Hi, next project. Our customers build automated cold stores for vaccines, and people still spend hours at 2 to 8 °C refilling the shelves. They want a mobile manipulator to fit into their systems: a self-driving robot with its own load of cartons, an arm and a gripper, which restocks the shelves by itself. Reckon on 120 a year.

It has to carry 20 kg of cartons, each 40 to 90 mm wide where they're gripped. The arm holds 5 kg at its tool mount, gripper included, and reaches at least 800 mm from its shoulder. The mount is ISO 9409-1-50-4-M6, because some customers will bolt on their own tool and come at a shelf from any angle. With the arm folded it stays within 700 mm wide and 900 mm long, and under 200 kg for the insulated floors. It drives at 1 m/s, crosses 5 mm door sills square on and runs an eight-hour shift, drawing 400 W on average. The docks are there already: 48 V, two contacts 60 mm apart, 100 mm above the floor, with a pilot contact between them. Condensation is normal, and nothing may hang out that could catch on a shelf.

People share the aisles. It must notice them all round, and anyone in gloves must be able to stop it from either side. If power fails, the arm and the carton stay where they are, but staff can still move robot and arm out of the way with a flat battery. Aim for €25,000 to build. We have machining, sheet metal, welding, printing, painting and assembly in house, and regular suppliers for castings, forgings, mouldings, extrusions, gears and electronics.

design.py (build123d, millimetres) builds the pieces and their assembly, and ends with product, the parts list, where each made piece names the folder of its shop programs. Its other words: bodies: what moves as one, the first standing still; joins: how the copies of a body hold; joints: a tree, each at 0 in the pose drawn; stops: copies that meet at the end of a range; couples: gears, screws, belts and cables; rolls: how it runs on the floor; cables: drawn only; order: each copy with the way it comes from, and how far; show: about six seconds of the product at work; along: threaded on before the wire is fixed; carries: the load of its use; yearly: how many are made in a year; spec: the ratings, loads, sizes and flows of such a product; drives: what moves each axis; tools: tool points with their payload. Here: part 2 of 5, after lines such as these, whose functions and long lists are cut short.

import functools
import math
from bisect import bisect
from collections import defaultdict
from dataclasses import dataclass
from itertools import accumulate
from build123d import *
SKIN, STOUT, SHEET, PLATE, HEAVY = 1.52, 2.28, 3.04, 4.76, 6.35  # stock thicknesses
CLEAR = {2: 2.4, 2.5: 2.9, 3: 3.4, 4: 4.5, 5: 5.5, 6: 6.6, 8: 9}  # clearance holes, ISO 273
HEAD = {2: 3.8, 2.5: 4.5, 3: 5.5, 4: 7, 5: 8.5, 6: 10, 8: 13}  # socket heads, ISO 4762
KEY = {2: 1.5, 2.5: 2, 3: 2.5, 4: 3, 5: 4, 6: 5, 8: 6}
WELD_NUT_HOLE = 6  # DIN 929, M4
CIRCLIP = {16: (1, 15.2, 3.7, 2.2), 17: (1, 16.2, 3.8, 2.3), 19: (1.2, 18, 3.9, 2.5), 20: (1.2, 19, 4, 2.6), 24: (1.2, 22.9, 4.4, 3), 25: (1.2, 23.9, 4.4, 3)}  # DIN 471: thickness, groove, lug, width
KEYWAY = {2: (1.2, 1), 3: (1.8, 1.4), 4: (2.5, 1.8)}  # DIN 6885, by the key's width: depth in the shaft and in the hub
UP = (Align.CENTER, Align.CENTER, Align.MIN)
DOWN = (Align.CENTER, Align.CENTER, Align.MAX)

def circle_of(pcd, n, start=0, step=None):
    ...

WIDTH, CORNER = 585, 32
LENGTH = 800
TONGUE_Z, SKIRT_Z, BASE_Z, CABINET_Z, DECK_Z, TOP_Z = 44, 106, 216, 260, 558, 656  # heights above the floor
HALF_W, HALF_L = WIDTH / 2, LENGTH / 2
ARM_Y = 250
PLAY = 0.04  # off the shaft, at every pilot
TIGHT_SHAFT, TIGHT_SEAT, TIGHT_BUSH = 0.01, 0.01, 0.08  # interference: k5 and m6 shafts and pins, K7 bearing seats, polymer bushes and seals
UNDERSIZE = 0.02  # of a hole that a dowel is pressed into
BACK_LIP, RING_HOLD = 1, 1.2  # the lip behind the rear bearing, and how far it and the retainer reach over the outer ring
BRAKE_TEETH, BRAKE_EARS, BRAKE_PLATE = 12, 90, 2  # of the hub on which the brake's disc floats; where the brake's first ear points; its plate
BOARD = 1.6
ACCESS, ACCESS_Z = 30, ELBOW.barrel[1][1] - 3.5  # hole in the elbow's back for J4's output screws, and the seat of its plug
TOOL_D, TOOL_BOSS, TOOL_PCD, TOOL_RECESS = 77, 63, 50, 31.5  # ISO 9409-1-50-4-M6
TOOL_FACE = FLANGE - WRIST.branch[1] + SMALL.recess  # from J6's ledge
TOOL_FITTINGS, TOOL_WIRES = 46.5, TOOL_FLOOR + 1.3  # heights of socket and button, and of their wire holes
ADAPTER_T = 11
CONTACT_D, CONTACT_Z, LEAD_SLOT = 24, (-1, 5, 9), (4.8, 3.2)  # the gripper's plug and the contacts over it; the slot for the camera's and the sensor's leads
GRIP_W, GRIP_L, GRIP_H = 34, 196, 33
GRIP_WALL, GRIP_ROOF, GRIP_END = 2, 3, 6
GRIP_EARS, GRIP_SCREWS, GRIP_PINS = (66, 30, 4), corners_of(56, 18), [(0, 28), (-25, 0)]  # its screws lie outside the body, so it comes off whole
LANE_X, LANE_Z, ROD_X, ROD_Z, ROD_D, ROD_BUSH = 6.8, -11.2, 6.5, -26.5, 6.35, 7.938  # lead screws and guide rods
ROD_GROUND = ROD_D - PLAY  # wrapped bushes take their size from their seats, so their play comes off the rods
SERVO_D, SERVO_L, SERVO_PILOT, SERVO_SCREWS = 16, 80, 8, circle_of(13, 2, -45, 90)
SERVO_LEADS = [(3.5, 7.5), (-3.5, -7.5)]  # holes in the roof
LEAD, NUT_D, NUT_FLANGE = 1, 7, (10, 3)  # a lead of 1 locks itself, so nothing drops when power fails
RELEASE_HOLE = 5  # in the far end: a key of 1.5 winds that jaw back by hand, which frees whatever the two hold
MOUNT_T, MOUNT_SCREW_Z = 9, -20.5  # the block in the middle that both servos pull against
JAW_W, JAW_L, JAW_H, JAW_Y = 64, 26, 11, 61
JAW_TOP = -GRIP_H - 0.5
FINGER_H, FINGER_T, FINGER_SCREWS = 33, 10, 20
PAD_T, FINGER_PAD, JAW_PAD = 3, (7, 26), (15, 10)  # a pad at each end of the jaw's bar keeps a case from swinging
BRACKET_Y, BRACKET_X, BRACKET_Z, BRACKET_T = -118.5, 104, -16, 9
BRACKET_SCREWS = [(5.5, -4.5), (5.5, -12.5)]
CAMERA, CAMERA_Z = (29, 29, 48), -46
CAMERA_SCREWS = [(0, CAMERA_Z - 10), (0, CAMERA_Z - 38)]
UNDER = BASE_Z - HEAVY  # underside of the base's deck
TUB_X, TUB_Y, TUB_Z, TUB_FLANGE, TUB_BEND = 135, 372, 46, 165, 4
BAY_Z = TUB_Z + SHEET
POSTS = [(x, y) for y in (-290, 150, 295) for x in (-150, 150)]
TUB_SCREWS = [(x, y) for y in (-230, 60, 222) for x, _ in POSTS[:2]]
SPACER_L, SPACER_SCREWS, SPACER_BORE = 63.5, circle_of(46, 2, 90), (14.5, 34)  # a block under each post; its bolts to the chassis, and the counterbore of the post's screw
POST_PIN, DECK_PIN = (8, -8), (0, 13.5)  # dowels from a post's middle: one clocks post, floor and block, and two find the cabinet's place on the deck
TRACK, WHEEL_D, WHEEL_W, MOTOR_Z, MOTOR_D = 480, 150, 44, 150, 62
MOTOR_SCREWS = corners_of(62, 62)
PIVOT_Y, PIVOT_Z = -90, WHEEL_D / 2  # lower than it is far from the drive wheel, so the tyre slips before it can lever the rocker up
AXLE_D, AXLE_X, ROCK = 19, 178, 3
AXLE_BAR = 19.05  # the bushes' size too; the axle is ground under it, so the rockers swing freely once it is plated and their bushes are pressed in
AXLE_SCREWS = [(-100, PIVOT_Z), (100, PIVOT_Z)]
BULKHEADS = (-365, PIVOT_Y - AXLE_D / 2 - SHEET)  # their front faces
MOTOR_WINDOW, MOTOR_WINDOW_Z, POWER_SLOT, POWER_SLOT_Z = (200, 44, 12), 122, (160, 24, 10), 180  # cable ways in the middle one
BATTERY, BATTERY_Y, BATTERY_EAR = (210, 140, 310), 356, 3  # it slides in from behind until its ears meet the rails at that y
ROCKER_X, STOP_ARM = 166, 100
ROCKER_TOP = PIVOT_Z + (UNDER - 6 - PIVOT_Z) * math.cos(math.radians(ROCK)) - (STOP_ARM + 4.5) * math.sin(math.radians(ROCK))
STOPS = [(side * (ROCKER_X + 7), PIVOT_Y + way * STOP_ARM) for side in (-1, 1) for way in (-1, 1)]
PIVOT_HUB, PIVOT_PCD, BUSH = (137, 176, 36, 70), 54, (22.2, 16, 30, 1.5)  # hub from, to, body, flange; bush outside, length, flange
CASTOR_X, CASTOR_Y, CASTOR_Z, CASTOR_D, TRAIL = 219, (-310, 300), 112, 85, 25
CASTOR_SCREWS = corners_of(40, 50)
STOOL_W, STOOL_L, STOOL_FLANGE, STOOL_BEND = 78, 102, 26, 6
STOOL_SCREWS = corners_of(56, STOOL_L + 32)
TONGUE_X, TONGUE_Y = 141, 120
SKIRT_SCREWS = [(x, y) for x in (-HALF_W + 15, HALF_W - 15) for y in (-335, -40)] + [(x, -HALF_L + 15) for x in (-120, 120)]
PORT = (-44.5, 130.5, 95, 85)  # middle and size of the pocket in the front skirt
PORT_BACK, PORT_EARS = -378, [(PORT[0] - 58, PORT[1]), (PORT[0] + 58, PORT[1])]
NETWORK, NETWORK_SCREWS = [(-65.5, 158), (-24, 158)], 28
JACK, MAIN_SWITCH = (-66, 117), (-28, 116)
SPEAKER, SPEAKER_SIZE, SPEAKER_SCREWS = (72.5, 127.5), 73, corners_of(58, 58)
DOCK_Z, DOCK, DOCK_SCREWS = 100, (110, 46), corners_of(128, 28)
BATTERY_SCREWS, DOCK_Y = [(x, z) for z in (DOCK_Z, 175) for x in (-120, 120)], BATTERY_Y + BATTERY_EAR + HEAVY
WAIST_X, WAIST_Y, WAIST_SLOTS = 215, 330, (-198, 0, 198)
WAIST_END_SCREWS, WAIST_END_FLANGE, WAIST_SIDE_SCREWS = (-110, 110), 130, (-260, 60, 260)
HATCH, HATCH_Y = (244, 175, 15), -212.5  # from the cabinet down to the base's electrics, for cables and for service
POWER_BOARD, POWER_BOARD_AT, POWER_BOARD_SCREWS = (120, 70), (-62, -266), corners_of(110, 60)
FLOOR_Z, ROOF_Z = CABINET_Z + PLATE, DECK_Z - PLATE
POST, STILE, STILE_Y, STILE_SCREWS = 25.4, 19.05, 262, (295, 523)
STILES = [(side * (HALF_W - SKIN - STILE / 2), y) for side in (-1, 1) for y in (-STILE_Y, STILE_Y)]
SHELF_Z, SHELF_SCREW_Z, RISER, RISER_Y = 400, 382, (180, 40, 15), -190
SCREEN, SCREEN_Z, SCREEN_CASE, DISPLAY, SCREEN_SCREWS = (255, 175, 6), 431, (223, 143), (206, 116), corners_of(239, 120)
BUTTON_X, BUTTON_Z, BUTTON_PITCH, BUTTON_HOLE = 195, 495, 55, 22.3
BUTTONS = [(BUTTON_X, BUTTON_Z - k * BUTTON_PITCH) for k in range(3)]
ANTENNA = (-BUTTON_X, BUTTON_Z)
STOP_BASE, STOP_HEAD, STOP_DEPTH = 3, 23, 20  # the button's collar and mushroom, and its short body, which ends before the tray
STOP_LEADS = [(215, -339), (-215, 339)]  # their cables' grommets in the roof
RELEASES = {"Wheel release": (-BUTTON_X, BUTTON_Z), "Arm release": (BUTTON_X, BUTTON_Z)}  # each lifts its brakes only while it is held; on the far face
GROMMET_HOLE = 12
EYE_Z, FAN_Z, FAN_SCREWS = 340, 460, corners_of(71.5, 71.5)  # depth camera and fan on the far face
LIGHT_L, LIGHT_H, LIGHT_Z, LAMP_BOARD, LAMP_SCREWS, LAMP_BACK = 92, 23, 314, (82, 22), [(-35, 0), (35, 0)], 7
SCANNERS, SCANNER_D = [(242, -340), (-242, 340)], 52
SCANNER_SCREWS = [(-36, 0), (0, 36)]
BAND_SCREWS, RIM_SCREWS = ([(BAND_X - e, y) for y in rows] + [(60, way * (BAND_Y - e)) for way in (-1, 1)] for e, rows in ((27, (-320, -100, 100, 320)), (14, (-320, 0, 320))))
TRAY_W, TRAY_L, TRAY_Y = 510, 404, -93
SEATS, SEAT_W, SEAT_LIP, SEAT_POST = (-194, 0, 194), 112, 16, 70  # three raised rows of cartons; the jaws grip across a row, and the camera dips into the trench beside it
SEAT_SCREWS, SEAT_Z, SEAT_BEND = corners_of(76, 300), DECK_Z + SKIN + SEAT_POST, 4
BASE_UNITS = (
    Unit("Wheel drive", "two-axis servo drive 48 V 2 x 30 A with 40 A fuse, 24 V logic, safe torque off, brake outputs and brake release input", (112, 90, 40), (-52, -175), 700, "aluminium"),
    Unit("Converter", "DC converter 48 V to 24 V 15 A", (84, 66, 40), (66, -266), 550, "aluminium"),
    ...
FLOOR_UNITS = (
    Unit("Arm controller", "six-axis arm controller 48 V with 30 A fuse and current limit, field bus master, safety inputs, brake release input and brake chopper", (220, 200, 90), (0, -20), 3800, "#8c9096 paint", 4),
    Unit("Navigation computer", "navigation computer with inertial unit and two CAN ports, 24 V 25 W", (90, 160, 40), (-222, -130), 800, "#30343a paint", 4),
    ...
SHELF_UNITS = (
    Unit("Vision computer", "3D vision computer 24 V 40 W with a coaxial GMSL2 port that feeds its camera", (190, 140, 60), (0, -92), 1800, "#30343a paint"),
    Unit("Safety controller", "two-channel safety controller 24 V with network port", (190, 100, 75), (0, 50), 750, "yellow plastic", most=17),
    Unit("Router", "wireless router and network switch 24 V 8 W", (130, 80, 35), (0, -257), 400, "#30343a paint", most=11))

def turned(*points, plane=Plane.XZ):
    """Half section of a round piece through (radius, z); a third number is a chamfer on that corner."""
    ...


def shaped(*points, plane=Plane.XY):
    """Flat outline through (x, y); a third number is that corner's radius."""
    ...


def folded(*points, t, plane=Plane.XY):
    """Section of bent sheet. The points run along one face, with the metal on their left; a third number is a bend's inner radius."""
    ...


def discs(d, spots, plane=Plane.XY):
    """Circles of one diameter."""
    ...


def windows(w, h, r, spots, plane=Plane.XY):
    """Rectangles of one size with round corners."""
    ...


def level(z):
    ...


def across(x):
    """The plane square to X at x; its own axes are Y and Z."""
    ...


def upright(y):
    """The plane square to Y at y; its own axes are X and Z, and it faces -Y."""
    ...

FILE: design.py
def make_output_flange(j):
    """The flexspline's boss lies flat on its solid back, and the next link on its front; their screws share its threads. The bearing's inner ring goes on from the front,
    over the lock ring's thread, up to a shoulder. The cable tube is bonded in up to a bell-mouthed lip."""
    bore, lip, spigot, seat, shoulder = j.tube[0] / 2 + 0.015, j.tube[2] / 2, (j.spigot - PLAY) / 2, j.roller[0] / 2, j.seal[0] / 2
    low, high, (root, z, width) = j.boss_z - j.boss_t + 0.5, j.out_z + 3, j.relief
    with BuildPart() as flange:
        revolve(turned((bore, low, 0.3), (spigot, low, 0.3), (spigot, j.boss_z), (shoulder, j.boss_z, 0.3), (shoulder, j.roller_z, 0.3), (seat, j.roller_z), (seat, j.out_z, 0.6),
                       (spigot, j.out_z), (spigot, high, 0.3), (lip, high, 1.5), (lip, j.tube_z), (bore, j.tube_z)), Axis.Z)
        revolve(turned((root / 2, z), (shoulder, z), (shoulder, z + width), (root / 2, z + width)), Axis.Z, mode=Mode.SUBTRACT)
        extrude(discs(j.out_m, j.outs, level(j.boss_z)), j.out_z - j.boss_z, mode=Mode.SUBTRACT)
        extrude(discs(j.dowel - UNDERSIZE, j.pin, level(j.boss_z)), j.out_z - j.boss_z, mode=Mode.SUBTRACT)
    return flange.part


def make_lock_ring(j):
    """Screws on the output flange, with threadlocker, and clamps the bearing's inner ring and nothing else. The output seal runs on it; a face spanner takes its four holes."""
    bore, outside = j.roller[0] / 2, j.seal[0] / 2
    with BuildPart() as ring:
        revolve(turned((bore, j.cap_z, 0.2), (outside, j.cap_z, 0.3), (outside, j.lock_z, 0.5), (bore, j.lock_z, 0.2)), Axis.Z)
        extrude(discs(j.lock[1], circle_of(bore + outside, 4, 45), level(j.lock_z)), -3, mode=Mode.SUBTRACT)
    return ring.part


def make_cable_tube(j):
    """Lines the spinning shaft, and brings the output's angle to the rear. It is ground all along, for its seal and its bearing."""
    outside, bore = (j.tube[0] - TIGHT_SHAFT) / 2, j.tube[2] / 2
    with BuildPart() as tube:
        revolve(turned((bore, j.ring_z), (outside, j.ring_z, 0.3), (outside, j.tube_z), (bore, j.tube_z)), Axis.Z)
    return tube.part


def make_circular_spline(j):
    bore, outside, pilot = 0.501 * j.teeth_d, j.od / 2 - 0.01, j.pilot / 2 - 0.01  # the fine teeth are drawn smooth
    with BuildPart() as ring:
        revolve(turned((bore, j.flange_t), (outside, j.flange_t, 0.4), (outside, j.gear_z, 0.4), (pilot, j.gear_z), (pilot, j.gear_z + 2, 0.3), (bore, j.gear_z + 2)), Axis.Z)
        extrude(discs(CLEAR[j.m], circle_of(j.pcd, j.n), level(j.flange_t)), j.width, mode=Mode.SUBTRACT)
    return ring.part


def make_flexspline(j):
    r, t, rim, boss = 0.4965 * j.teeth_d, 0.014 * j.teeth_d, j.flange_t + 0.5, j.boss / 2
    with BuildPart() as cup:
        revolve(turned((r - t, rim), (r, rim), (r, j.boss_z - 0.5, 2), (boss, j.boss_z - 0.5), (boss, j.boss_z), (j.spigot / 2, j.boss_z), (j.spigot / 2, j.boss_z - j.boss_t),
                       (boss, j.boss_z - j.boss_t), (boss, j.boss_z - 0.5 - t), (r - t, j.boss_z - 0.5 - t, 1.7)), Axis.Z)
        extrude(discs(CLEAR[j.out_m], j.outs, level(j.boss_z)), -j.boss_t, mode=Mode.SUBTRACT)
    return cup.part


def keyway(key, z):
    """Through a hub, for a key of the motor shaft."""
    width, _, radius, _ = key
    top = radius + KEYWAY[width][1]
    return windows(top, width + 0.01, 0, [(top / 2, 0)], level(z))


def make_wave_generator(j):
    bore, rim, hollow, race, ball = j.wave_bore / 2, 0.476 * j.teeth_d, j.ball[1] / 2 + 2.7, 0.42 * j.teeth_d, 0.06 * j.teeth_d
    low, high = j.wave_z
    with BuildPart() as plug:
        revolve(turned((bore, low), (hollow, low), (hollow, j.flange_t + 0.7), (rim, j.flange_t + 0.7), (rim, j.gear_z), (race + ball / 2, j.gear_z),
                       (race + ball / 2, j.gear_z - ball), (race - ball / 2, j.gear_z - ball), (race - ball / 2, j.gear_z + 1), (bore + 3, j.gear_z + 1), (bore + 3, high), (bore, high)), Axis.Z)
        extrude(discs(0.9 * ball, circle_of(2 * race, 17), level(j.gear_z - ball)), 0.8 * ball)  # the balls of its thin bearing
        extrude(keyway(j.keys[0], low), high - low, mode=Mode.SUBTRACT)
    return plug.part


def make_roller_outer(j):
    (_, outside, width, pitch), mid = j.roller, j.roller_z + j.roller[2] / 2
    p, h = pitch / 2 + 0.25, 0.27 * width
    with BuildPart() as ring:
        revolve(turned((p, j.roller_z), (outside / 2, j.roller_z, 0.5), (outside / 2, j.cap_z, 0.5), (p, j.cap_z), (p, mid + h), (p + h, mid), (p, mid - h)), Axis.Z)
    return ring.part


def make_roller_inner(j):
    (bore, _, width, pitch), mid = j.roller, j.roller_z + j.roller[2] / 2
    p, h = pitch / 2, 0.27 * width  # the row of rollers is one ridge on this ring
    with BuildPart() as ring:
        revolve(turned((bore / 2, j.roller_z, 0.5), (p - 0.25, j.roller_z), (p - 0.25, mid - h), (p, mid - h), (p + h, mid), (p, mid + h), (p - 0.25, mid + h),
                       (p - 0.25, j.cap_z), (bore / 2, j.cap_z, 0.5)), Axis.Z)
    return ring.part


def make_ball_ring(bore, outside, width, outer):
    """The inner or outer ring of a sealed ball bearing."""
    split_r = bore / 2 + 0.16 * (outside - bore)
    r0, r1 = (split_r + 0.05, outside / 2) if outer else (bore / 2, split_r)
    with BuildPart() as ring:
        revolve(turned((r0, 0), (r1, 0, 0.3), (r1, width, 0.3), (r0, width)) if outer else turned((r0, 0, 0.3), (r1, 0), (r1, width), (r0, width, 0.3)), Axis.Z)
    return ring.part


def make_lip_seal(bore, outside, width):
    """Its open side, at z = 0, faces the grease."""
    r0, r1, wall = bore / 2 - 0.1, (outside + TIGHT_BUSH) / 2, min(0.9, (outside - bore) / 7)
    with BuildPart() as seal:
        revolve(turned((r1, 0.2), (r1, width), (r0 + 1.1 * wall, width), (r0, 0.8), (r0 + 0.8 * wall, 0.4), (r0 + 1.8 * wall, width - 1), (r1 - wall, width - 1), (r1 - wall, 0.2)), Axis.Z)
    return seal.part


def make_stator(j):
    """The lamination stack."""
    outside, stack, _, bore, _, _ = j.motor
    with BuildPart() as stator:
        with BuildSketch(level(j.stack_z)):
            Circle(outside / 2)
            Circle(bore / 2, mode=Mode.SUBTRACT)
            with PolarLocations(bore / 2, 18):
                Rectangle(2.4, 1.2, mode=Mode.SUBTRACT)
        extrude(amount=stack)
        chamfer(stator.edges().filter_by(GeomType.CIRCLE).group_by(SortBy.RADIUS)[-1], 0.3)
    return stator.part


def make_winding_head(j):
    """The copper at one end of the stack."""
    outside, _, tall, bore, _, rim = j.motor
    r0, r1 = bore / 2 + 1.3, outside / 2 - rim
    with BuildPart() as head:
        revolve(turned((r0, 0), (r1, 0), (r1, tall, 0.3 * tall), (r0, tall, 0.3 * tall)), Axis.Z)
    return head.part


def make_rotor(j):
    outside, bore = j.motor[3] / 2 - 0.6, j.motor[4] / 2
    with BuildPart() as rotor:
        with BuildSketch(level(j.stack_z - 2)):
            Circle(outside)
            Circle(bore, mode=Mode.SUBTRACT)
            with PolarLocations(outside, 20):
                Rectangle(outside - bore, 0.5, mode=Mode.SUBTRACT)  # between the magnets
        extrude(amount=j.motor[1] + 4)
        chamfer(rotor.edges().filter_by(GeomType.CIRCLE).group_by(SortBy.RADIUS)[0], 0.3)
    return rotor.part


def make_brake_body(j):
    """Plate, armature and coil; the disc runs in the gap. The plate and its three ears lie flat on the motor housing, and the ears' ends fit its rim."""
    (body, height), lip, bore, z = j.brake, j.ball[1] / 2 - RING_HOLD, j.ball[0] / 2 + 5, j.back_z
    gap = z - BRAKE_PLATE
    with BuildPart() as brake:
        revolve(turned((lip, z), (body / 2, z), (body / 2, z - height, 0.5), (bore, z - height), (bore, gap - 2), (body / 2 - 1.5, gap - 2), (body / 2 - 1.5, gap), (lip, gap)), Axis.Z)
        with BuildSketch(level(z)):
            with PolarLocations(body / 2 - 1, 3, BRAKE_EARS):
                Rectangle(j.case / 2, 7, align=(Align.MIN, Align.CENTER))
            Circle((j.brake_pilot - PLAY) / 2, mode=Mode.INTERSECT)
        extrude(amount=-BRAKE_PLATE)
        extrude(discs(CLEAR[j.post[1]], j.ears, level(z)), -BRAKE_PLATE, mode=Mode.SUBTRACT)
    return brake.part


def brake_spline(j, z, play=0):
    with BuildSketch(level(z)) as spline:
        Circle(j.ball[0] / 2 + 2.8 + play)
        with PolarLocations(j.ball[0] / 2 + 2.8 + play, BRAKE_TEETH, 180 / BRAKE_TEETH):
            Rectangle(1.6, 2 - 2 * play, mode=Mode.SUBTRACT)
    return spline.sketch


def make_brake_hub(j):
    """Its collar bears on the rear bearing's inner ring, which it holds to the shaft's shoulder."""
    with BuildPart() as hub:
        extrude(brake_spline(j, j.hub_z), j.rear_z - 0.4 - j.hub_z)
        extrude(discs(j.ball[0] + 2.4, [(0, 0)], level(j.rear_z)), -0.4)
        extrude(discs(j.journal + 0.02, [(0, 0)], level(j.hub_z)), j.rear_z - j.hub_z, mode=Mode.SUBTRACT)
        extrude(keyway(j.keys[1], j.hub_z), j.rear_z - j.hub_z, mode=Mode.SUBTRACT)
    return hub.part


def make_brake_disc(j):
    """Slides on the hub's teeth, so it takes no thrust and finds the middle of its gap."""
    with BuildPart() as disc:
        extrude(discs(j.brake[0] - 4.4, [(0, 0)], level(j.back_z - BRAKE_PLATE - 0.15)), -1.7)
        extrude(brake_spline(j, j.hub_z, 0.04), j.rear_z - j.hub_z, mode=Mode.SUBTRACT)
    return disc.part


def make_motor_encoder_ring(j):
    r, z = j.journal / 2 + 0.02, j.ring_z
    with BuildPart() as ring:
        revolve(turned((r + 1.2, z), (r + 8, z), (r + 8, z + 2), (r + 2.5, z + 2), (r + 2.5, z + 6.5), (r, z + 6.5), (r, z + 2.5), (r + 1.2, z + 2.5)), Axis.Z)
    return ring.part


def make_output_encoder_ring(j):
    """Its hub stops on the cable tube's end, and gives the tube a bell mouth."""
    seat, mouth, rim, z = j.tube[0] / 2 + 0.01, j.tube[2] / 2, j.ball[0] / 2 + 0.6, j.ring_z
    with BuildPart() as ring:
        revolve(turned((mouth, z), (mouth, z - 1.2, 0.9), (seat + 1, z - 1.2), (seat + 1, z), (rim, z), (rim, z + 2), (seat, z + 2), (seat, z)), Axis.Z)
    return ring.part


def make_encoder_reader(j):
    """Two read heads in one case, over both rings."""
    with BuildPart() as reader:
        extrude(windows(11.5, 8, 0.5, [(-j.ball[0] / 2 - 3.5, 0)], level(j.board_z)), j.ring_z - 0.5 - j.board_z)
    return reader.part


def make_drive_board(j):
    """A ring-shaped servo drive: six transistors, its controller, and a keyed socket for each core, whose plug is slim enough to pass the cable tube."""
    r, z, core = j.case / 2 - 1, j.board_z - BOARD, j.cores[0]
    with BuildPart() as board:
        with BuildSketch(level(z)):
            Circle(r)
            Circle(j.tube[0] / 2 + 0.5, mode=Mode.SUBTRACT)
            with Locations(*j.posts):
                Circle(CLEAR[j.post[1]] / 2, mode=Mode.SUBTRACT)
            with Locations((-r, 0)):
                Circle(0.25 * r, mode=Mode.SUBTRACT)  # a way for the harness
        extrude(amount=BOARD)
        with BuildSketch(level(j.board_z)):
            for start in (135, 255):
                with PolarLocations(r - 3.5, 3, start, 36):
                    Rectangle(5, 3.5)
            with PolarLocations(r - 5.5, 1, 210):
                Rectangle(7, 7)
        extrude(amount=1)
        with BuildSketch(level(j.board_z)):
            for x, y in [*j.leads, j.brake_lead]:
                with Locations(Location((x, y), math.degrees(math.atan2(y, x)))):
                    Rectangle(j.cores[1] + 2.5, j.cores[1] + 2.5)
        extrude(amount=4)
        with BuildSketch(level(z)):
            for (x, y), (u, v) in zip(j.plugs, j.lanes):
                with Locations(Location((x, y), math.degrees(math.atan2(y - v, x - u)))):
                    Rectangle(7, core + 1.5, align=(Align.MIN, Align.CENTER))
                    with Locations((-2.5, -core / 2 - 0.5), (-2.5, core / 2 + 0.5)):
                        Rectangle(1.5, 1)  # a clip takes the core's twist off its plug
            with Locations(*j.onward):
                Rectangle(7, core + 1.5, align=(Align.MAX, Align.CENTER))
        extrude(amount=-5.5)
    return board.part


# ================================================================ Standard parts
def make_screw(m, length):
    """ISO 4762."""
    with BuildPart() as screw:
        revolve(turned((0, -length), (m / 2, -length, 0.1 * m), (m / 2, 0), (HEAD[m] / 2, 0), (HEAD[m] / 2, m, 0.08 * m), (0, m)), Axis.Z)
        with BuildSketch(level(m)):
            RegularPolygon(KEY[m] / 2, 6, major_radius=False)
        extrude(amount=-0.55 * m, mode=Mode.SUBTRACT)
    return screw.part


def make_button_screw(m, length):
    """ISO 7380."""
    with BuildPart() as screw:
        revolve(turned((0, -length), (m / 2, -length, 0.1 * m), (m / 2, 0), (0.95 * m, 0), (0.95 * m, 0.08 * m), (0.75 * m, 0.36 * m), (0.42 * m, 0.55 * m), (0, 0.55 * m)), Axis.Z)
        with BuildSketch(level(0.55 * m)):
            RegularPolygon(0.31 * m, 6, major_radius=False)
        extrude(amount=-0.33 * m, mode=Mode.SUBTRACT)
    return screw.part


def make_sunk_screw(m, length):
    """ISO 10642."""
    with BuildPart() as screw:
        revolve(turned((0, -length), (m / 2, -length, 0.1 * m), (m / 2, -0.62 * m), (1.12 * m, 0), (0, 0)), Axis.Z)
        with BuildSketch():
            RegularPolygon(0.31 * m, 6, major_radius=False)
        extrude(amount=-0.38 * m, mode=Mode.SUBTRACT)
    return screw.part


def make_set_screw(m, length):
    """ISO 4026."""
    with BuildPart() as screw:
        revolve(turned((0, -length), (m / 2, -length, 0.15 * m), (m / 2, 0), (0, 0)), Axis.Z)
        with BuildSketch():
            RegularPolygon(m / 4, 6, major_radius=False)
        extrude(amount=-0.4 * m, mode=Mode.SUBTRACT)
    return screw.part


def make_dowel(d, length):
    """ISO 2338, m6."""
    r = (d + TIGHT_SHAFT) / 2
    with BuildPart() as pin:
        revolve(turned((0, 0), (r, 0, 0.1 * d), (r, length, 0.1 * d), (0, length)), Axis.Z)
    return pin.part


def make_key(width, length):
    """DIN 6885 A, square in section."""
    with BuildPart() as key:
        with BuildSketch():
            SlotOverall(length, width)
        extrude(amount=width)
    return key.part


def make_circlip(size):
    """DIN 471, sprung into its groove."""
    t, groove, lug, width = CIRCLIP[size]
    r, gap = groove / 2, 0.18 * size
    with BuildPart() as clip:
        with BuildSketch():
            with Locations((0, 0.2 * width)):
                Circle(r + 0.8 * width)
            Rectangle(gap + 2 * lug, r + lug, align=(Align.CENTER, Align.MAX))
            Circle(r + lug, mode=Mode.INTERSECT)
            Circle(r, mode=Mode.SUBTRACT)
            Rectangle(gap, r + 2 * lug, align=(Align.CENTER, Align.MAX), mode=Mode.SUBTRACT)
            with Locations(*[(way * (gap + lug) / 2, 0.5 - r - lug / 2) for way in (-1, 1)]):
                Circle(0.22 * lug, mode=Mode.SUBTRACT)
        extrude(amount=t)
    return clip.part


def make_standoff(m, length, stud=6):
    """Hexagonal, with a stud at one end."""
    with BuildPart() as post:
        with BuildSketch():
            RegularPolygon(m - 0.25, 6, major_radius=False)
        extrude(amount=length)
        Cylinder(m / 2, stud, align=DOWN)
        extrude(discs(m, [(0, 0)], level(length)), -6, mode=Mode.SUBTRACT)
    return post.part


def make_sleeve(bore, outside, length, flange=0, flange_t=0):
    """A washer, a plain bush, or a bush with a flange under z = 0."""
    with BuildPart() as sleeve:
        Cylinder(outside / 2, length, align=UP)
        if flange:
            Cylinder(flange / 2, flange_t, align=DOWN)
        Hole(bore / 2)
    return sleeve.part


def make_nut(m, flats, height, pilot=0):
    """ISO 4032; or, with a pilot under z = 0, a weld nut to DIN 929."""
    with BuildPart() as nut:
        with BuildSketch():
            RegularPolygon(flats / 2, 6, major_radius=False)
        extrude(amount=height)
        if pilot:
            Cylinder(pilot / 2, 0.55, align=DOWN)
        Hole(m / 2)
    return nut.part


def make_panel_nut(d):
    with BuildPart() as nut:
        with BuildSketch():
            RegularPolygon(d / 2 + 1.5, 6, major_radius=False)
            Circle(d / 2, mode=Mode.SUBTRACT)
        extrude(amount=3)
    return nut.part


def make_panel_fitting(head, height, thread, depth, pocket=0):
    """A button, socket or antenna: its head stands on z = 0 and its threaded barrel goes through the panel."""
    with BuildPart() as fitting:
        Cylinder(head / 2, height, align=UP)
        fillet(fitting.edges().sort_by(Axis.Z)[-1], min(0.7 * height, 0.3 * (head - pocket)))
        Cylinder(thread / 2, 10, align=DOWN)
        Cylinder(thread / 2 - 1, depth, align=DOWN)
        if pocket:
            extrude(discs(pocket, [(0, 0)], level(height)), -2, mode=Mode.SUBTRACT)
    return fitting.part


def make_disc(d, height):
    """A button's face or a small sensor."""
    with BuildPart() as disc:
        Cylinder(d / 2, height, align=UP)
        chamfer(disc.edges().filter_by(GeomType.CIRCLE), 0.3)
    return disc.part


def make_access_plug():
    """Its head lies on z = 0, and its body is squeezed into the hole."""
    body, head = ACCESS / 2 + 0.4, ACCESS / 2 + 1.4
    with BuildPart() as plug:
        revolve(turned((0, -4), (body, -4, 0.6), (body, 0), (head, 0), (head, 1.5, 0.3), (0, 1.5)), Axis.Z)
    return plug.part


def make_rotary_switch(thread, depth):
    with BuildPart() as switch:
        add(make_panel_fitting(thread + 7, 2, thread, depth))
        Cylinder(11, 4, align=UP)
        extrude(windows(5, 21, 2, [(0, 0)]), 9)
    return switch.part


def make_stop_mushroom():
    with BuildPart() as knob:
        revolve(turned((0, 0), (9, 0), (9, 10), (20, 12), (20, 18, 1), (14, STOP_HEAD - 1), (0, STOP_HEAD)), Axis.Z)
    return knob.part


# ================================================================ Gripper; z = 0 is the adapter's lower face, and the jaws move along Y
def make_tool_socket():
    """A round eight-pin socket on a curved pad."""
    with BuildPart() as socket:
        extrude(windows(8, 19, 3, [(0, TOOL_FITTINGS + 6)], across(TOOL_D / 2 + 1)), -3)
        extrude(discs(10, [(0, TOOL_FITTINGS)], across(TOOL_D / 2 + 9)), -11)
        extrude(discs(6, [(0, TOOL_FITTINGS)], across(TOOL_D / 2 + 9)), -4, mode=Mode.SUBTRACT)
        Cylinder(TOOL_D / 2, TOOL_FACE, align=UP, mode=Mode.SUBTRACT)
    return socket.part


def make_socket_guard():
    """A sloping collar round the tool socket, so that a shelf's edge slides off."""
    top = TOOL_D / 2 + 9
    with BuildPart() as guard:
        loft([discs(33, [(0, TOOL_FITTINGS)], across(top - 15)), discs(13, [(0, TOOL_FITTINGS)], across(top))])
        Cylinder(TOOL_D / 2, TOOL_FACE, align=UP, mode=Mode.SUBTRACT)
        extrude(discs(10.2, [(0, TOOL_FITTINGS)], across(top)), -11, mode=Mode.SUBTRACT)
        extrude(windows(8.2, 19.2, 3.1, [(0, TOOL_FITTINGS + 6)], across(TOOL_D / 2 + 1.1)), -5, mode=Mode.SUBTRACT)  # the socket's pad
    return guard.part


def make_teach_pad():
    with BuildPart() as pad:
        extrude(windows(15, 25, 3, [(0, TOOL_FITTINGS + 2.5)], across(TOOL_D / 2 + 0.8)), -3)
        Cylinder(TOOL_D / 2, TOOL_FACE, align=UP, mode=Mode.SUBTRACT)
    return pad.part


def make_adapter():
    """Stays on the ISO flange, with the tool's contacts in its bore."""
    bore, stop, way, spigot = CONTACT_D / 2, CONTACT_Z[2], CONTACT_D / 2 - 4, (TOOL_RECESS - PLAY) / 2
    with BuildPart() as adapter:
        revolve(turned((bore, 0, 0.5), (TOOL_D / 2, 0, 1), (TOOL_D / 2, ADAPTER_T, 1), (spigot, ADAPTER_T), (spigot, ADAPTER_T + 3, 0.5), (way, ADAPTER_T + 3, 0.5),
                       (way, stop), (bore, stop)), Axis.Z)
        extrude(discs(CLEAR[6], circle_of(TOOL_PCD, 4, 45)), ADAPTER_T, mode=Mode.SUBTRACT)
        extrude(discs(11, circle_of(TOOL_PCD, 4, 45)), 6.5, mode=Mode.SUBTRACT)
        extrude(discs(6 - 2 * UNDERSIZE, circle_of(TOOL_PCD, 1)), ADAPTER_T, mode=Mode.SUBTRACT)  # its pin is h8, to slide in the flange, so it needs a tighter hole
        extrude(discs(4, GRIP_SCREWS), ADAPTER_T, mode=Mode.SUBTRACT)
        extrude(discs(3 - UNDERSIZE, GRIP_PINS), ADAPTER_T, mode=Mode.SUBTRACT)
        extrude(windows(LEAD_SLOT[0], TOOL_D, 0, [(0, -TOOL_D / 2)]), LEAD_SLOT[1], mode=Mode.SUBTRACT)
    return adapter.part


def make_tool_plug():
    """The gripper's half of the contacts; its upper part is slimmer, to find the adapter's bore."""
    (low, high, _), r = CONTACT_Z, (CONTACT_D - 2 * PLAY) / 2
    with BuildPart() as plug:
        revolve(turned((0, low), (r, low, 0.3), (r, 0), (r - 0.3, 0), (r - 0.3, high, 1), (0, high)), Axis.Z)
    return plug.part


def make_gripper_body():
    (w, l, t), x = GRIP_EARS, GRIP_W / 2
    side = [(x, -GRIP_L / 2, 1.5), (x, -l / 2, 6.5), (w / 2, -l / 2, 4), (w / 2, l / 2, 4), (x, l / 2, 6.5), (x, GRIP_L / 2, 1.5)]
    with BuildPart() as body:
        extrude(windows(GRIP_W, GRIP_L, 1.5, [(0, 0)]), -GRIP_H)
        extrude(shaped(*side, *[(-u, -v, r) for u, v, r in side]), -t)
        extrude(windows(GRIP_W - 2 * GRIP_WALL, GRIP_L - 2 * GRIP_END, 4.5, [(0, 0)], level(-GRIP_ROOF)), -GRIP_H, mode=Mode.SUBTRACT)
        extrude(discs(CLEAR[4], GRIP_SCREWS), -t, mode=Mode.SUBTRACT)
        extrude(discs(3.1, GRIP_PINS), -t, mode=Mode.SUBTRACT)
        extrude(discs(CONTACT_D, [(0, 0)]), CONTACT_Z[0], mode=Mode.SUBTRACT)
        extrude(discs(4, SERVO_LEADS), -GRIP_ROOF, mode=Mode.SUBTRACT)
        extrude(discs(ROD_D, [(-ROD_X, ROD_Z), (ROD_X, ROD_Z)], upright(0)), GRIP_L, both=True, mode=Mode.SUBTRACT)
        for way in (-1, 1):  # the rods' set screws
            extrude(discs(3, rod_screws(), across(way * ROD_X)), way * GRIP_W, mode=Mode.SUBTRACT)
        extrude(discs(CLEAR[3], [(0, MOUNT_SCREW_Z)], across(0)), GRIP_W, both=True, mode=Mode.SUBTRACT)
        extrude(discs(3, BRACKET_SCREWS, upright(-GRIP_L / 2)), -GRIP_END - 1, mode=Mode.SUBTRACT)
        extrude(discs(RELEASE_HOLE, [(-LANE_X, LANE_Z)], upright(GRIP_L / 2)), GRIP_END + 1, mode=Mode.SUBTRACT)
    return body.part


def rod_screws():
    return [(way * (GRIP_L - GRIP_END) / 2, ROD_Z) for way in (-1, 1)]


def make_servo_mount():
    """A servo's face is screwed to each side of it, and each jaw closes against it."""
    x = GRIP_W / 2 - GRIP_WALL - 0.05
    with BuildPart() as mount:
        extrude(shaped((-x, -GRIP_ROOF, 1), (-x, 0.5 - GRIP_H, 1), (x, 0.5 - GRIP_H, 1), (x, -GRIP_ROOF, 1), plane=upright(0)), MOUNT_T / 2, both=True)
        for way in (-1, 1):
            screws = [(way * (LANE_X + u), LANE_Z + v) for u, v in SERVO_SCREWS]
            extrude(discs(SERVO_PILOT, [(way * LANE_X, LANE_Z)], upright(0)), MOUNT_T, both=True, mode=Mode.SUBTRACT)
            extrude(discs(ROD_D + 0.15, [(way * ROD_X, ROD_Z)], upright(0)), MOUNT_T, both=True, mode=Mode.SUBTRACT)
            extrude(discs(CLEAR[2], screws, upright(0)), MOUNT_T, both=True, mode=Mode.SUBTRACT)
            extrude(discs(4.2, screws, upright(-way * MOUNT_T / 2)), -way * 2.5, mode=Mode.SUBTRACT)
            extrude(discs(3, [(0, MOUNT_SCREW_Z)], across(way * x)), -way * 8, mode=Mode.SUBTRACT)
    return mount.part


def make_jaw():
    """A slider with a lug for the nut, and below it the wide blue bar that grips a case."""
    slider, lug, low = GRIP_W / 2 - GRIP_WALL - 0.5, SERVO_D / 2 - LANE_X + 0.6, JAW_TOP - JAW_H
    with BuildPart() as jaw:
        extrude(shaped((-JAW_W / 2, low, 1), (JAW_W / 2, low, 1), (JAW_W / 2, JAW_TOP, 1), (slider, JAW_TOP), (slider, LANE_Z + 5.5, 4), (lug, LANE_Z + 5.5, 4),
                       (lug, ROD_Z + 6.5, 3.5), (-slider, ROD_Z + 6.5, 1), (-slider, JAW_TOP), (-JAW_W / 2, JAW_TOP, 1), plane=upright(0)), JAW_L / 2, both=True)
        extrude(discs(6.6, [(-slider, JAW_TOP + 3.3), (slider, JAW_TOP + 3.3)], upright(0)), JAW_L, both=True, mode=Mode.SUBTRACT)  # reliefs at the body's walls
        extrude(discs(ROD_BUSH, [(-ROD_X, ROD_Z), (ROD_X, ROD_Z)], upright(0)), JAW_L, both=True, mode=Mode.SUBTRACT)
        extrude(discs(NUT_D, [(LANE_X, LANE_Z)], upright(0)), JAW_L, both=True, mode=Mode.SUBTRACT)
        extrude(discs(3, finger_spots(), level(low)), 8, mode=Mode.SUBTRACT)
    return jaw.part


def finger_spots():
    return [(way * FINGER_SCREWS / 2, (JAW_L - FINGER_T) / 2) for way in (-1, 1)]


def make_finger():
    """For single cartons; z = 0 is the jaw's underside."""
    foot = FINGER_SCREWS / 2 + 4
    with BuildPart() as finger:
        extrude(shaped((-foot, 0), (-foot, -3), (-4.5, -3, 2.5), (-3.5, -FINGER_H, 2), (3.5, -FINGER_H, 2), (4.5, -3, 2.5), (foot, -3), (foot, 0), plane=upright(0)), FINGER_T / 2, both=True)
        extrude(discs(CLEAR[3], circle_of(FINGER_SCREWS, 2)), -3, mode=Mode.SUBTRACT)
    return finger.part


def make_pad(w, h):
    """The rubber face of a finger or of a jaw's bar."""
    with BuildPart() as pad:
        extrude(windows(w, h, 2, [(0, 0)]), PAD_T)
    return pad.part


def make_side_bracket():
    """A block that stands off the camera's mount, with a flat arm for the carton sensor."""
    back, front = -GRIP_L / 2, BRACKET_Y
    with BuildPart() as bracket:
        extrude(shaped((-3, back), (-3, front), (BRACKET_X, front, 3), (BRACKET_X, front + 14, 3), (9.5, front + 14, 5), (9.5, back), plane=level(BRACKET_Z)), BRACKET_T)
        extrude(shaped((-3, back), (-3, front), (9.5, front), (9.5, back), plane=level(BRACKET_Z)), -BRACKET_Z - 1)
        extrude(discs(CLEAR[3], BRACKET_SCREWS, upright(back)), back - front, mode=Mode.SUBTRACT)
        extrude(discs(6.1, [(BRACKET_X - 6, front + 8)]), BRACKET_Z, mode=Mode.SUBTRACT)
        extrude(discs(4, [(BRACKET_X - 6, BRACKET_Z + BRACKET_T / 2)], upright(front)), -8, mode=Mode.SUBTRACT)
    return bracket.part


def make_camera_mount():
    """A flat plate; its own y is the gripper's z."""
    low = CAMERA_Z - CAMERA[2] - 2
    with BuildPart() as mount:
        extrude(shaped((-10.5, -0.5, 1), (-10.5, CAMERA_Z + 3, 2), (-17.5, CAMERA_Z + 3, 2), (-17.5, low, 2), (17.5, low, 2), (17.5, CAMERA_Z + 3, 2), (10.5, CAMERA_Z + 3, 2), (10.5, -0.5, 1)), PLATE)
        extrude(discs(CLEAR[3], BRACKET_SCREWS + CAMERA_SCREWS), PLATE, mode=Mode.SUBTRACT)
    return mount.part


def make_camera():
    w, d, h = CAMERA
    with BuildPart() as camera:
        extrude(windows(w, d, 2, [(0, BRACKET_Y + d / 2)], level(CAMERA_Z)), -h)
        extrude(discs(22, [(0, BRACKET_Y + d / 2)], level(CAMERA_Z - h)), -16)
        extrude(discs(17, [(0, BRACKET_Y + d / 2)], level(CAMERA_Z - h - 16)), 2, mode=Mode.SUBTRACT)
        extrude(discs(3, CAMERA_SCREWS, upright(BRACKET_Y)), -6, mode=Mode.SUBTRACT)
    return camera.part


def make_guide_rod():
    """Shafting, ground under size for its bushes and plated against condensation."""
    with BuildPart() as rod:
        Cylinder(ROD_GROUND / 2, GRIP_L, align=UP)
    return rod.part


def make_lead_screw():
    """z = 0 is the servo's face; a hexagon key fits its tip. Its thread is drawn smooth."""
    tip = (GRIP_L + MOUNT_T) / 2 - GRIP_END - 1
    with BuildPart() as screw:
        extrude(discs(4, [(0, 0)], level(-6)), 6 + tip)
        with BuildSketch(level(tip)):
            RegularPolygon(KEY[2] / 2, 6, major_radius=False)
        extrude(amount=-2.5, mode=Mode.SUBTRACT)
    return screw.part


def make_jaw_servo():
    """Motor, gearbox, thrust bearings, encoder and driver in one can; z = 0 is its face, with a pilot and two threads."""
    pilot = (SERVO_PILOT - PLAY) / 2
    with BuildPart() as servo:
        revolve(turned((0, -SERVO_L), (SERVO_D / 2, -SERVO_L, 0.5), (SERVO_D / 2, 0, 0.3), (pilot, 0), (pilot, 3, 0.3), (2.05, 3), (2.05, -6.1), (0, -6.1)), Axis.Z)
        extrude(discs(2, SERVO_SCREWS), -4.5, mode=Mode.SUBTRACT)
    return servo.part


# ================================================================ Base; the pieces share the robot's own origin
def both_ends(spots):
    return spots + [(-x, -y) for x, y in spots]


def shifted(spots, x, y):
    return [(a + x, b + y) for a, b in spots]


SPACER_SPOTS = [p for post in POSTS for p in shifted(SPACER_SCREWS, *post)]


def make_tub():
    """The chassis: a hat section with the battery behind and the electrics ahead."""
    with BuildPart() as tub:
        top = UNDER - SHEET
        extrude(folded((-TUB_FLANGE, top), (-TUB_X, top, TUB_BEND), (-TUB_X, TUB_Z, TUB_BEND), (TUB_X, TUB_Z, TUB_BEND), (TUB_X, top, TUB_BEND), (TUB_FLANGE, top),
                       t=SHEET, plane=upright(0)), TUB_Y, both=True)
        extrude(discs(MOTOR_D + 16, [(0, MOTOR_Z)], across(0)), TUB_X, both=True, mode=Mode.SUBTRACT)
        extrude(discs(AXLE_BAR + 0.35, [(PIVOT_Y, PIVOT_Z)], across(0)), TUB_X, both=True, mode=Mode.SUBTRACT)
        extrude(discs(CLEAR[6], TUB_SCREWS + SPACER_SPOTS, level(UNDER)), -SHEET, mode=Mode.SUBTRACT)
        for u in BASE_UNITS:
            extrude(discs(u.m, u.spots, level(TUB_Z)), SHEET, mode=Mode.SUBTRACT)
        extrude(discs(3, shifted(POWER_BOARD_SCREWS, *POWER_BOARD_AT), level(TUB_Z)), SHEET, mode=Mode.SUBTRACT)
    return tub.part


def make_nut_bar():
    """Welded under each flange of the tub, for the bolts of deck and cabinet, which go in from above."""
    spots = [(0, y) for x, y in TUB_SCREWS + SPACER_SPOTS if x > 0]
    with BuildPart() as bar:
        extrude(windows(18, 660, 2, [(0, 0)]), HEAVY)
        extrude(discs(6, spots), HEAVY, mode=Mode.SUBTRACT)
    return bar.part


def bulkhead_outline():
    x = TUB_X - SHEET
    return shaped((-x, BAY_Z + 6), (6 - x, BAY_Z), (x - 6, BAY_Z), (x, BAY_Z + 6), (x, UNDER - 7), (-x, UNDER - 7))


def make_front_bulkhead():
    """Carries the port pocket; its own y is the robot's z."""
    with BuildPart() as plate:
        extrude(bulkhead_outline(), PLATE)
        extrude(windows(PORT[2] - 8, PORT[3] - 8, 6, [PORT[:2]]), PLATE, mode=Mode.SUBTRACT)
        extrude(discs(30, [SPEAKER]), PLATE, mode=Mode.SUBTRACT)
        extrude(discs(4, PORT_EARS), PLATE, mode=Mode.SUBTRACT)
    return plate.part


def make_middle_bulkhead():
    """Backs the rockers' axle."""
    with BuildPart() as plate:
        extrude(bulkhead_outline(), SHEET)
        extrude(windows(*MOTOR_WINDOW, [(0, MOTOR_WINDOW_Z)]), SHEET, mode=Mode.SUBTRACT)
        extrude(windows(*POWER_SLOT, [(0, POWER_SLOT_Z)]), SHEET, mode=Mode.SUBTRACT)
        extrude(discs(CLEAR[6], AXLE_SCREWS), SHEET, mode=Mode.SUBTRACT)
    return plate.part


def make_battery_rail():
    """Welded on each side of the tub's open rear, for the battery's ears; its own y is the robot's z."""
    inner, outer = BATTERY[0] / 2 + 3, TUB_X - SHEET
    with BuildPart() as rail:
        extrude(shaped((inner, BAY_Z), (outer - 6, BAY_Z), (outer, BAY_Z + 6), (outer, UNDER - 12), (inner, UNDER - 12, 4)), HEAVY)
        extrude(discs(6, BATTERY_SCREWS[1::2]), HEAVY, mode=Mode.SUBTRACT)
    return rail.part

def make_dock_plate():
    """Carries the dock contacts across the battery's face."""
    with BuildPart() as plate:
        extrude(windows(2 * TUB_X - 10, DOCK[1], 4, [(0, DOCK_Z)]), HEAVY)
        extrude(discs(CLEAR[6], BATTERY_SCREWS[:2]), HEAVY, mode=Mode.SUBTRACT)
        extrude(discs(4, shifted(DOCK_SCREWS, 0, DOCK_Z)), HEAVY, mode=Mode.SUBTRACT)
    return plate.part


def countersinks(m, spots, z, way):
    """For ISO 10642 heads in the face at z, which looks that way."""
    with BuildPart() as holes:
        with Locations(*[(x, y, z) for x, y in spots]):
            Cone(1.12 * m, CLEAR[m] / 2, 1.12 * m - CLEAR[m] / 2, rotation=(90 + 90 * way, 0, 0), align=UP)
            Cylinder(CLEAR[m] / 2, 30)
    return holes.part


WAIST_END_SPOTS = [(x, 12 - WAIST_Y) for x in WAIST_END_SCREWS]
WAIST_SIDE_SPOTS = [(WAIST_X - 12, y) for y in WAIST_SIDE_SCREWS]
STOOL_SPOTS = [p for side in (-1, 1) for p in shifted(STOOL_SCREWS, side * CASTOR_X, CASTOR_Y[1])]


def make_base_deck():
    with BuildPart() as deck:
        extrude(windows(WIDTH, LENGTH, CORNER, [(0, 0)]), HEAVY)
        extrude(windows(*HATCH, [(0, HATCH_Y)]), HEAVY, mode=Mode.SUBTRACT)
        extrude(discs(CLEAR[6], TUB_SCREWS + SPACER_SPOTS), HEAVY, mode=Mode.SUBTRACT)
        extrude(discs(6 - UNDERSIZE, shifted(POSTS[2:4], *DECK_PIN)), HEAVY, mode=Mode.SUBTRACT)
        extrude(discs(6, STOOL_SPOTS + STOPS), HEAVY, mode=Mode.SUBTRACT)
        extrude(discs(4, both_ends(WAIST_END_SPOTS + WAIST_SIDE_SPOTS)), HEAVY, mode=Mode.SUBTRACT)
        add(countersinks(4, both_ends(SKIRT_SCREWS), HEAVY, 1), mode=Mode.SUBTRACT)  # a key reaches them through the scanner gap
    return deck.part


def skirt_blank():
    """A skirt round the front end, cut away over the castors, with three flanges under the deck."""
    high, straight = UNDER - 2 * STOUT, HALF_W - CORNER - 12
    with BuildPart() as skirt:
        extrude(folded((-HALF_W, -0.5), (-HALF_W, -HALF_L, CORNER - STOUT), (HALF_W, -HALF_L, CORNER - STOUT), (HALF_W, -0.5), t=STOUT, plane=level(TONGUE_Z)), UNDER - TONGUE_Z, (0, 0, 1))
        for side in (-1, 1):
            extrude(shaped((side * (TONGUE_X - 30), TONGUE_Z), (side * TONGUE_X, TONGUE_Z, 18), (side * TONGUE_X, SKIRT_Z, 14), (side * WIDTH, SKIRT_Z), (side * WIDTH, 0), (side * (TONGUE_X - 30), 0),
                           plane=upright(-HALF_L)), 100, (0, 1, 0), mode=Mode.SUBTRACT)
        extrude(shaped((30 - TONGUE_Y, TONGUE_Z), (-TONGUE_Y, TONGUE_Z, 18), (-TONGUE_Y, SKIRT_Z, 14), (90 - HALF_L, SKIRT_Z), (90 - HALF_L, 0), (30 - TONGUE_Y, 0), plane=across(0)),
                WIDTH, both=True, mode=Mode.SUBTRACT)
        runs = [(across(-straight), -HALF_L, 2 * straight, (1, 0, 0))] + [(upright(CORNER + 12 - HALF_L), side * HALF_W, HALF_L - CORNER - 24, (0, 1, 0)) for side in (-1, 1)]
        for plane, face, length, way in runs:
            add(reliefs(plane, face, UNDER, -1, length, way, STOUT), mode=Mode.SUBTRACT)
            extrude(flange_section(plane, face, UNDER, -1, 22, STOUT), length, way)
        extrude(discs(WELD_NUT_HOLE, SKIRT_SCREWS, level(high)), 2 * STOUT, mode=Mode.SUBTRACT)
    return skirt.part


def flange_section(plane, face, z, way, width, t):
    """A flange bent inward from a wall whose outer face is at "face"; its outer face is at z, and the wall runs that way from it."""
    inward = -math.copysign(1, face)
    points = [(face, z + way * 4 * t), (face, z, t), (face + inward * width, z)]
    return folded(*(points if inward * way > 0 else points[::-1]), t=t, plane=plane)


def reliefs(plane, face, z, way, length, along, t):
    """The room that a flange's bend takes from its wall, with a relief at each end."""
    with BuildPart() as room:
        for start, run, deep in ((0, length, 2 * t), (-t, t, 3 * t), (length, t, 3 * t)):
            extrude(windows(4 * t, deep, 0, [(face, z + way * deep / 2)], Plane(plane.origin + Vector(along) * start, plane.x_dir, plane.z_dir)), run, along)
    return room.part


def make_front_skirt():
    with BuildPart() as skirt:
        add(skirt_blank())
        extrude(windows(*PORT[2:], 3, [PORT[:2]], upright(-HALF_L)), -STOUT, mode=Mode.SUBTRACT)
        extrude(discs(58, [SPEAKER], upright(-HALF_L)), -STOUT, mode=Mode.SUBTRACT)
        extrude(discs(CLEAR[3], shifted(SPEAKER_SCREWS, *SPEAKER), upright(-HALF_L)), -STOUT, mode=Mode.SUBTRACT)
    return skirt.part


def make_rear_skirt():
    """With the window of the dock contacts."""
    with BuildPart() as skirt:
        add(skirt_blank())
        extrude(windows(DOCK[0] + 2, DOCK[1] + 2, 4, [(0, DOCK_Z)], upright(-HALF_L)), -STOUT, mode=Mode.SUBTRACT)
    return skirt.part


def make_rocker(side):
    """Pairs a drive wheel with a front castor."""
    y, bend, low, lobe = CASTOR_Y[0], 8, CASTOR_Z + HEAVY + 8, PIVOT_HUB[3] / 2
    with BuildPart() as rocker:
        extrude(shaped((y - 40, low), (y + 60, low), (y + 110, 106, 20), (PIVOT_Y - 55, 106, 15), (PIVOT_Y - lobe, PIVOT_Z - lobe, 30), (PIVOT_Y + lobe, PIVOT_Z - lobe, 30),
                       (PIVOT_Y + 55, 106, 15), (48, 106, 12), (48, ROCKER_TOP, 12), (PIVOT_Y - STOP_ARM - 30, ROCKER_TOP, 20), (y - 40, 156, 8), plane=across(ROCKER_X)), HEAVY, (1, 0, 0))
        extrude(folded((ROCKER_X, low + 5), (ROCKER_X, CASTOR_Z, bend), (CASTOR_X + 36, CASTOR_Z), t=HEAVY, plane=upright(y)), 40, both=True)
        extrude(windows(8, 8, 0, [(y + 44, low)], across(ROCKER_X)), HEAVY, mode=Mode.SUBTRACT)  # bend relief
        extrude(discs(MOTOR_D + 1, [(0, MOTOR_Z)], across(ROCKER_X)), HEAVY, mode=Mode.SUBTRACT)
        extrude(discs(PIVOT_HUB[2] + 0.3, [(PIVOT_Y, PIVOT_Z)], across(ROCKER_X)), HEAVY, mode=Mode.SUBTRACT)
        extrude(discs(CLEAR[6], shifted(MOTOR_SCREWS, 0, MOTOR_Z) + shifted(circle_of(PIVOT_PCD, 4, 45), PIVOT_Y, PIVOT_Z), across(ROCKER_X)), HEAVY, mode=Mode.SUBTRACT)
        extrude(discs(CLEAR[8], shifted(CASTOR_SCREWS, CASTOR_X, y), level(CASTOR_Z)), HEAVY, mode=Mode.SUBTRACT)
        if side < 0:
            mirror(about=Plane.YZ, mode=Mode.REPLACE)
    return rocker.part


def make_rocker_hub():
    """Its z is the distance from the robot's middle."""
    z0, z1, body, flange = PIVOT_HUB
    with BuildPart() as hub:
        revolve(turned((BUSH[0] / 2, z0, 0.5), (body / 2, z0, 0.5), (body / 2, ROCKER_X - 8), (flange / 2, ROCKER_X - 8, 0.5), (flange / 2, ROCKER_X, 0.5), (body / 2, ROCKER_X),
                       (body / 2, z1, 0.5), (BUSH[0] / 2, z1, 0.5)), Axis.Z)
        extrude(discs(6, circle_of(PIVOT_PCD, 4, 45), level(ROCKER_X)), -8, mode=Mode.SUBTRACT)
    return hub.part


def make_rocker_axle():
    """Ground bar."""
    with BuildPart() as axle:
        extrude(discs(AXLE_D, [(0, 0)], across(0)), AXLE_X, both=True)
        for side in (-1, 1):
            extrude(discs(8, [(0, 0)], across(side * AXLE_X)), -side * 20, mode=Mode.SUBTRACT)
        extrude(discs(6, [(x, 0) for x, _ in AXLE_SCREWS], upright(0)), AXLE_D, both=True, mode=Mode.SUBTRACT)
    return axle.part


def make_castor_stool():
    """Holds a rear castor under the deck; z = 0 is the castor's top."""
    y, top, r = STOOL_L / 2, UNDER - CASTOR_Z - SHEET, STOOL_BEND
    with BuildPart() as stool:
        extrude(folded((-y - STOOL_FLANGE, top), (-y, top, r), (-y, 0, r), (y, 0, r), (y, top, r), (y + STOOL_FLANGE, top), t=SHEET, plane=across(0)), STOOL_W / 2, both=True)
        extrude(discs(CLEAR[8], CASTOR_SCREWS), SHEET, mode=Mode.SUBTRACT)
        extrude(discs(CLEAR[6], STOOL_SCREWS, level(top)), SHEET, mode=Mode.SUBTRACT)
    return stool.part


def make_waist_end():
    """The wall that shows in the scanner gap, with its three slots; z = 0 is the base's deck."""
    with BuildPart() as strip:
        extrude(folded((-WAIST_Y, CABINET_Z - BASE_Z - 0.5), (-WAIST_Y, 0, SKIN), (20 - WAIST_Y, 0), t=SKIN, plane=across(0)), WAIST_END_FLANGE, both=True)
        extrude(windows(2 * WAIST_X, CABINET_Z - BASE_Z - 4.5, 0, [(0, (CABINET_Z - BASE_Z + 3.5) / 2)], upright(-WAIST_Y)), -SKIN)
        extrude(windows(5.5, 10, 2.5, [(x, 18) for x in WAIST_SLOTS], upright(-WAIST_Y)), -SKIN, mode=Mode.SUBTRACT)
        extrude(discs(CLEAR[4], WAIST_END_SPOTS), SKIN, mode=Mode.SUBTRACT)
    return strip.part


def make_waist_side():
    with BuildPart() as strip:
        extrude(folded((WAIST_X - 20, 0), (WAIST_X, 0, SKIN), (WAIST_X, CABINET_Z - BASE_Z - 0.5), t=SKIN, plane=upright(0)), WAIST_Y - 20.5, both=True)
        extrude(windows(2 * WAIST_Y - 2 * SKIN - 1, CABINET_Z - BASE_Z - 4.5, 0, [(0, (CABINET_Z - BASE_Z + 3.5) / 2)], across(WAIST_X)), -SKIN)
        extrude(discs(CLEAR[4], WAIST_SIDE_SPOTS), SKIN, mode=Mode.SUBTRACT)
    return strip.part


def make_spacer():
    """Carries the cabinet across the scanner gap. It is screwed to floor and post on the bench, and then bolted to the chassis from above."""
    high = CABINET_Z - BASE_Z
    with BuildPart() as spacer:
        Box(POST, SPACER_L, high, align=UP)
        Hole(CLEAR[8] / 2)
        Cylinder(SPACER_BORE[0] / 2, SPACER_BORE[1], align=UP, mode=Mode.SUBTRACT)
        extrude(discs(CLEAR[6], SPACER_SCREWS), high, mode=Mode.SUBTRACT)
        extrude(discs(6.1, [DECK_PIN]), 12, mode=Mode.SUBTRACT)
        extrude(discs(4.1, [POST_PIN], level(high)), -6, mode=Mode.SUBTRACT)
    return spacer.part


def make_port_pocket():
    """The recess behind the front skirt, with a floor that sheds water."""
    (x, z, w, h), front, back = PORT, STOUT + 1 - HALF_L, BULKHEADS[0]
    with BuildPart() as pocket:
        extrude(windows(w + 5, h + 5, 5, [(x, z)], upright(back)), back - front)
        extrude(windows(w + 33, 16, 4, [(x, z)], upright(back)), 3)
        loft([windows(w, h, 3, [(x, z)], upright(front)), windows(w, h - 13, 3, [(x, z + 6.5)], upright(PORT_BACK))], mode=Mode.SUBTRACT)
        extrude(windows(w, h, 3, [(x, z)], upright(back)), back - PORT_BACK - 2.5, mode=Mode.SUBTRACT)
        extrude(windows(17, 14, 0.5, NETWORK, upright(PORT_BACK)), -3, mode=Mode.SUBTRACT)
        extrude(discs(CLEAR[3], [p for at in NETWORK for p in shifted(circle_of(NETWORK_SCREWS, 2), *at)], upright(PORT_BACK)), -3, mode=Mode.SUBTRACT)
        extrude(discs(8.3, [JACK], upright(PORT_BACK)), -3, mode=Mode.SUBTRACT)
        extrude(discs(BUTTON_HOLE - 2, [MAIN_SWITCH], upright(PORT_BACK)), -3, mode=Mode.SUBTRACT)
        extrude(discs(CLEAR[4], PORT_EARS, upright(back)), 3, mode=Mode.SUBTRACT)
    return pocket.part


# ================================================================ Cabinet and deck
def inner_plate():
    return windows(WIDTH - 2 * SKIN - 1, LENGTH - 2 * SKIN - 1, CORNER - SKIN, [(0, 0)])


SCANNER_SPOTS = both_ends(shifted(SCANNER_SCREWS, *SCANNERS[0]))
SEAT_SPOTS = [p for x in SEATS for p in shifted(SEAT_SCREWS, x, TRAY_Y)]


def make_cabinet_floor():
    with BuildPart() as floor:
        extrude(inner_plate(), PLATE)
        extrude(windows(*HATCH, [(0, HATCH_Y)]), PLATE, mode=Mode.SUBTRACT)
        extrude(discs(SCANNER_D + 2, SCANNERS), PLATE, mode=Mode.SUBTRACT)
        extrude(discs(CLEAR[8], POSTS), PLATE, mode=Mode.SUBTRACT)
        extrude(discs(CLEAR[6], SPACER_SPOTS), PLATE, mode=Mode.SUBTRACT)
        extrude(discs(4.1, shifted(POSTS, *POST_PIN)), PLATE, mode=Mode.SUBTRACT)
        extrude(discs(4, SCANNER_SPOTS), PLATE, mode=Mode.SUBTRACT)
        for u in FLOOR_UNITS:
            extrude(discs(u.m, u.spots), PLATE, mode=Mode.SUBTRACT)
        add(countersinks(5, STILES, 0, -1), mode=Mode.SUBTRACT)
    return floor.part


def make_cabinet_roof():
    """Under the deck."""
    with BuildPart() as roof:
        extrude(inner_plate(), PLATE)
        extrude(discs(60, [(0, ARM_Y)]), PLATE, mode=Mode.SUBTRACT)
        extrude(discs(CLEAR[8], POSTS[2:]), PLATE, mode=Mode.SUBTRACT)
        extrude(discs(GROMMET_HOLE, STOP_LEADS), PLATE, mode=Mode.SUBTRACT)
        extrude(discs(4, both_ends(BAND_SCREWS) + SEAT_SPOTS), PLATE, mode=Mode.SUBTRACT)
        add(countersinks(5, STILES + POSTS[:2], PLATE, 1), mode=Mode.SUBTRACT)
    return roof.part


def make_post(top):
    """Takes the load of arm or tray down to the chassis; "top" is its upper thread."""
    high = ROOF_Z - FLOOR_Z
    with BuildPart() as post:
        Box(POST, POST, high, align=UP)
        for m, z, way in ((8, 0, 1), (top, high, -1)):
            extrude(discs(m, [(0, 0)], level(z)), way * 3 * m, mode=Mode.SUBTRACT)
        extrude(discs(5, [(0, SHELF_SCREW_Z - FLOOR_Z)], across(0)), POST, both=True, mode=Mode.SUBTRACT)
        extrude(discs(4 - UNDERSIZE, [POST_PIN]), 11, mode=Mode.SUBTRACT)
        with Locations((*POST_PIN, 11)):
            Cone(2 - UNDERSIZE / 2, 0, 1.2, align=UP, mode=Mode.SUBTRACT)  # the drill's point
    return post.part


def make_stile():
    """Behind each seam of the cabinet's skin."""
    high = ROOF_Z - FLOOR_Z
    with BuildPart() as stile:
        Box(STILE, POST, high, align=UP)
        for z, way in ((0, 1), (high, -1)):
            extrude(discs(5, [(0, 0)], level(z)), way * 16, mode=Mode.SUBTRACT)
        extrude(discs(4, [(y, z - FLOOR_Z) for y in (-7, 7) for z in STILE_SCREWS], across(0)), STILE, both=True, mode=Mode.SUBTRACT)
    return stile.part


def make_shelf():
    """Between the four front posts."""
    x, (y0, y1) = POSTS[1][0] - POST / 2, (POSTS[0][1], POSTS[2][1])
    with BuildPart() as shelf:
        extrude(folded((x, SHELF_Z - 28), (x, SHELF_Z, 4), (-x, SHELF_Z, 4), (-x, SHELF_Z - 28), t=SHEET, plane=upright(y0 - 13)), y1 - y0 + 26, (0, 1, 0))
        extrude(discs(CLEAR[5], [(y0, SHELF_SCREW_Z), (y1, SHELF_SCREW_Z)], across(0)), x, both=True, mode=Mode.SUBTRACT)
        extrude(windows(*RISER, [(0, RISER_Y)], level(SHELF_Z)), -SHEET, mode=Mode.SUBTRACT)
        extrude(discs(3, [p for u in SHELF_UNITS for p in u.spots], level(SHELF_Z)), -SHEET, mode=Mode.SUBTRACT)
    return shelf.part


def skin_blank():
    """The cabinet's skin round one end, with a window in each corner for its light."""
    with BuildPart() as skin:
        extrude(folded((-HALF_W, -STILE_Y - 0.5), (-HALF_W, -HALF_L, CORNER - SKIN), (HALF_W, -HALF_L, CORNER - SKIN), (HALF_W, -STILE_Y - 0.5), t=SKIN, plane=level(CABINET_Z)),
                DECK_Z - CABINET_Z, (0, 0, 1))
        extrude(windows(2 * LIGHT_L, 2 * LIGHT_L, 0, [(-HALF_W, -HALF_L), (HALF_W, -HALF_L)], level(LIGHT_Z)), LIGHT_H / 2, both=True, mode=Mode.SUBTRACT)
        extrude(discs(CLEAR[4], [(-STILE_Y - 7, z) for z in STILE_SCREWS], across(0)), HALF_W, both=True, mode=Mode.SUBTRACT)
    return skin.part


def make_front_skin():
    face = upright(-HALF_L)
    with BuildPart() as skin:
        add(skin_blank())
        extrude(windows(SCREEN_CASE[0] + 2, SCREEN_CASE[1] + 2, 4, [(0, SCREEN_Z)], face), -SKIN, mode=Mode.SUBTRACT)
        extrude(discs(CLEAR[4], shifted(SCREEN_SCREWS, 0, SCREEN_Z), face), -SKIN, mode=Mode.SUBTRACT)
        extrude(discs(BUTTON_HOLE, BUTTONS + [ANTENNA], face), -SKIN, mode=Mode.SUBTRACT)
    return skin.part


def make_rear_skin():
    """With the brake releases, depth camera and the fan's grille."""
    face = upright(-HALF_L)
    with BuildPart() as skin:
        add(skin_blank())
        extrude(discs(BUTTON_HOLE, RELEASES.values(), face), -SKIN, mode=Mode.SUBTRACT)
        extrude(windows(91, 26, 12, [(0, EYE_Z)], face), -SKIN, mode=Mode.SUBTRACT)
        extrude(discs(CLEAR[4], shifted(circle_of(108, 2), 0, EYE_Z) + shifted(FAN_SCREWS, 0, FAN_Z), face), -SKIN, mode=Mode.SUBTRACT)
        extrude(windows(60, 5, 2.4, [(0, FAN_Z + 8 * k) for k in range(-3, 4)], face), -SKIN, mode=Mode.SUBTRACT)
    return skin.part


def make_side_panel():
    """Comes off for service, and lets the cooling air in; its own y is the robot's z."""
    with BuildPart() as panel:
        extrude(windows(2 * STILE_Y - 1, DECK_Z - CABINET_Z, 1, [(0, (DECK_Z + CABINET_Z) / 2)]), SKIN)
        extrude(discs(CLEAR[4], [(way * (STILE_Y - 7), z) for way in (-1, 1) for z in STILE_SCREWS]), SKIN, mode=Mode.SUBTRACT)
        extrude(windows(5, 44, 2.4, [(12 * k, LIGHT_Z) for k in range(-6, 7)]), SKIN, mode=Mode.SUBTRACT)
    return panel.part


LAMP_PLANE = Plane((-LAMP_BACK * math.sqrt(0.5), -LAMP_BACK * math.sqrt(0.5), 0), (-1, 1, 0), (1, 1, 0))  # the lamp board's face, in the lens
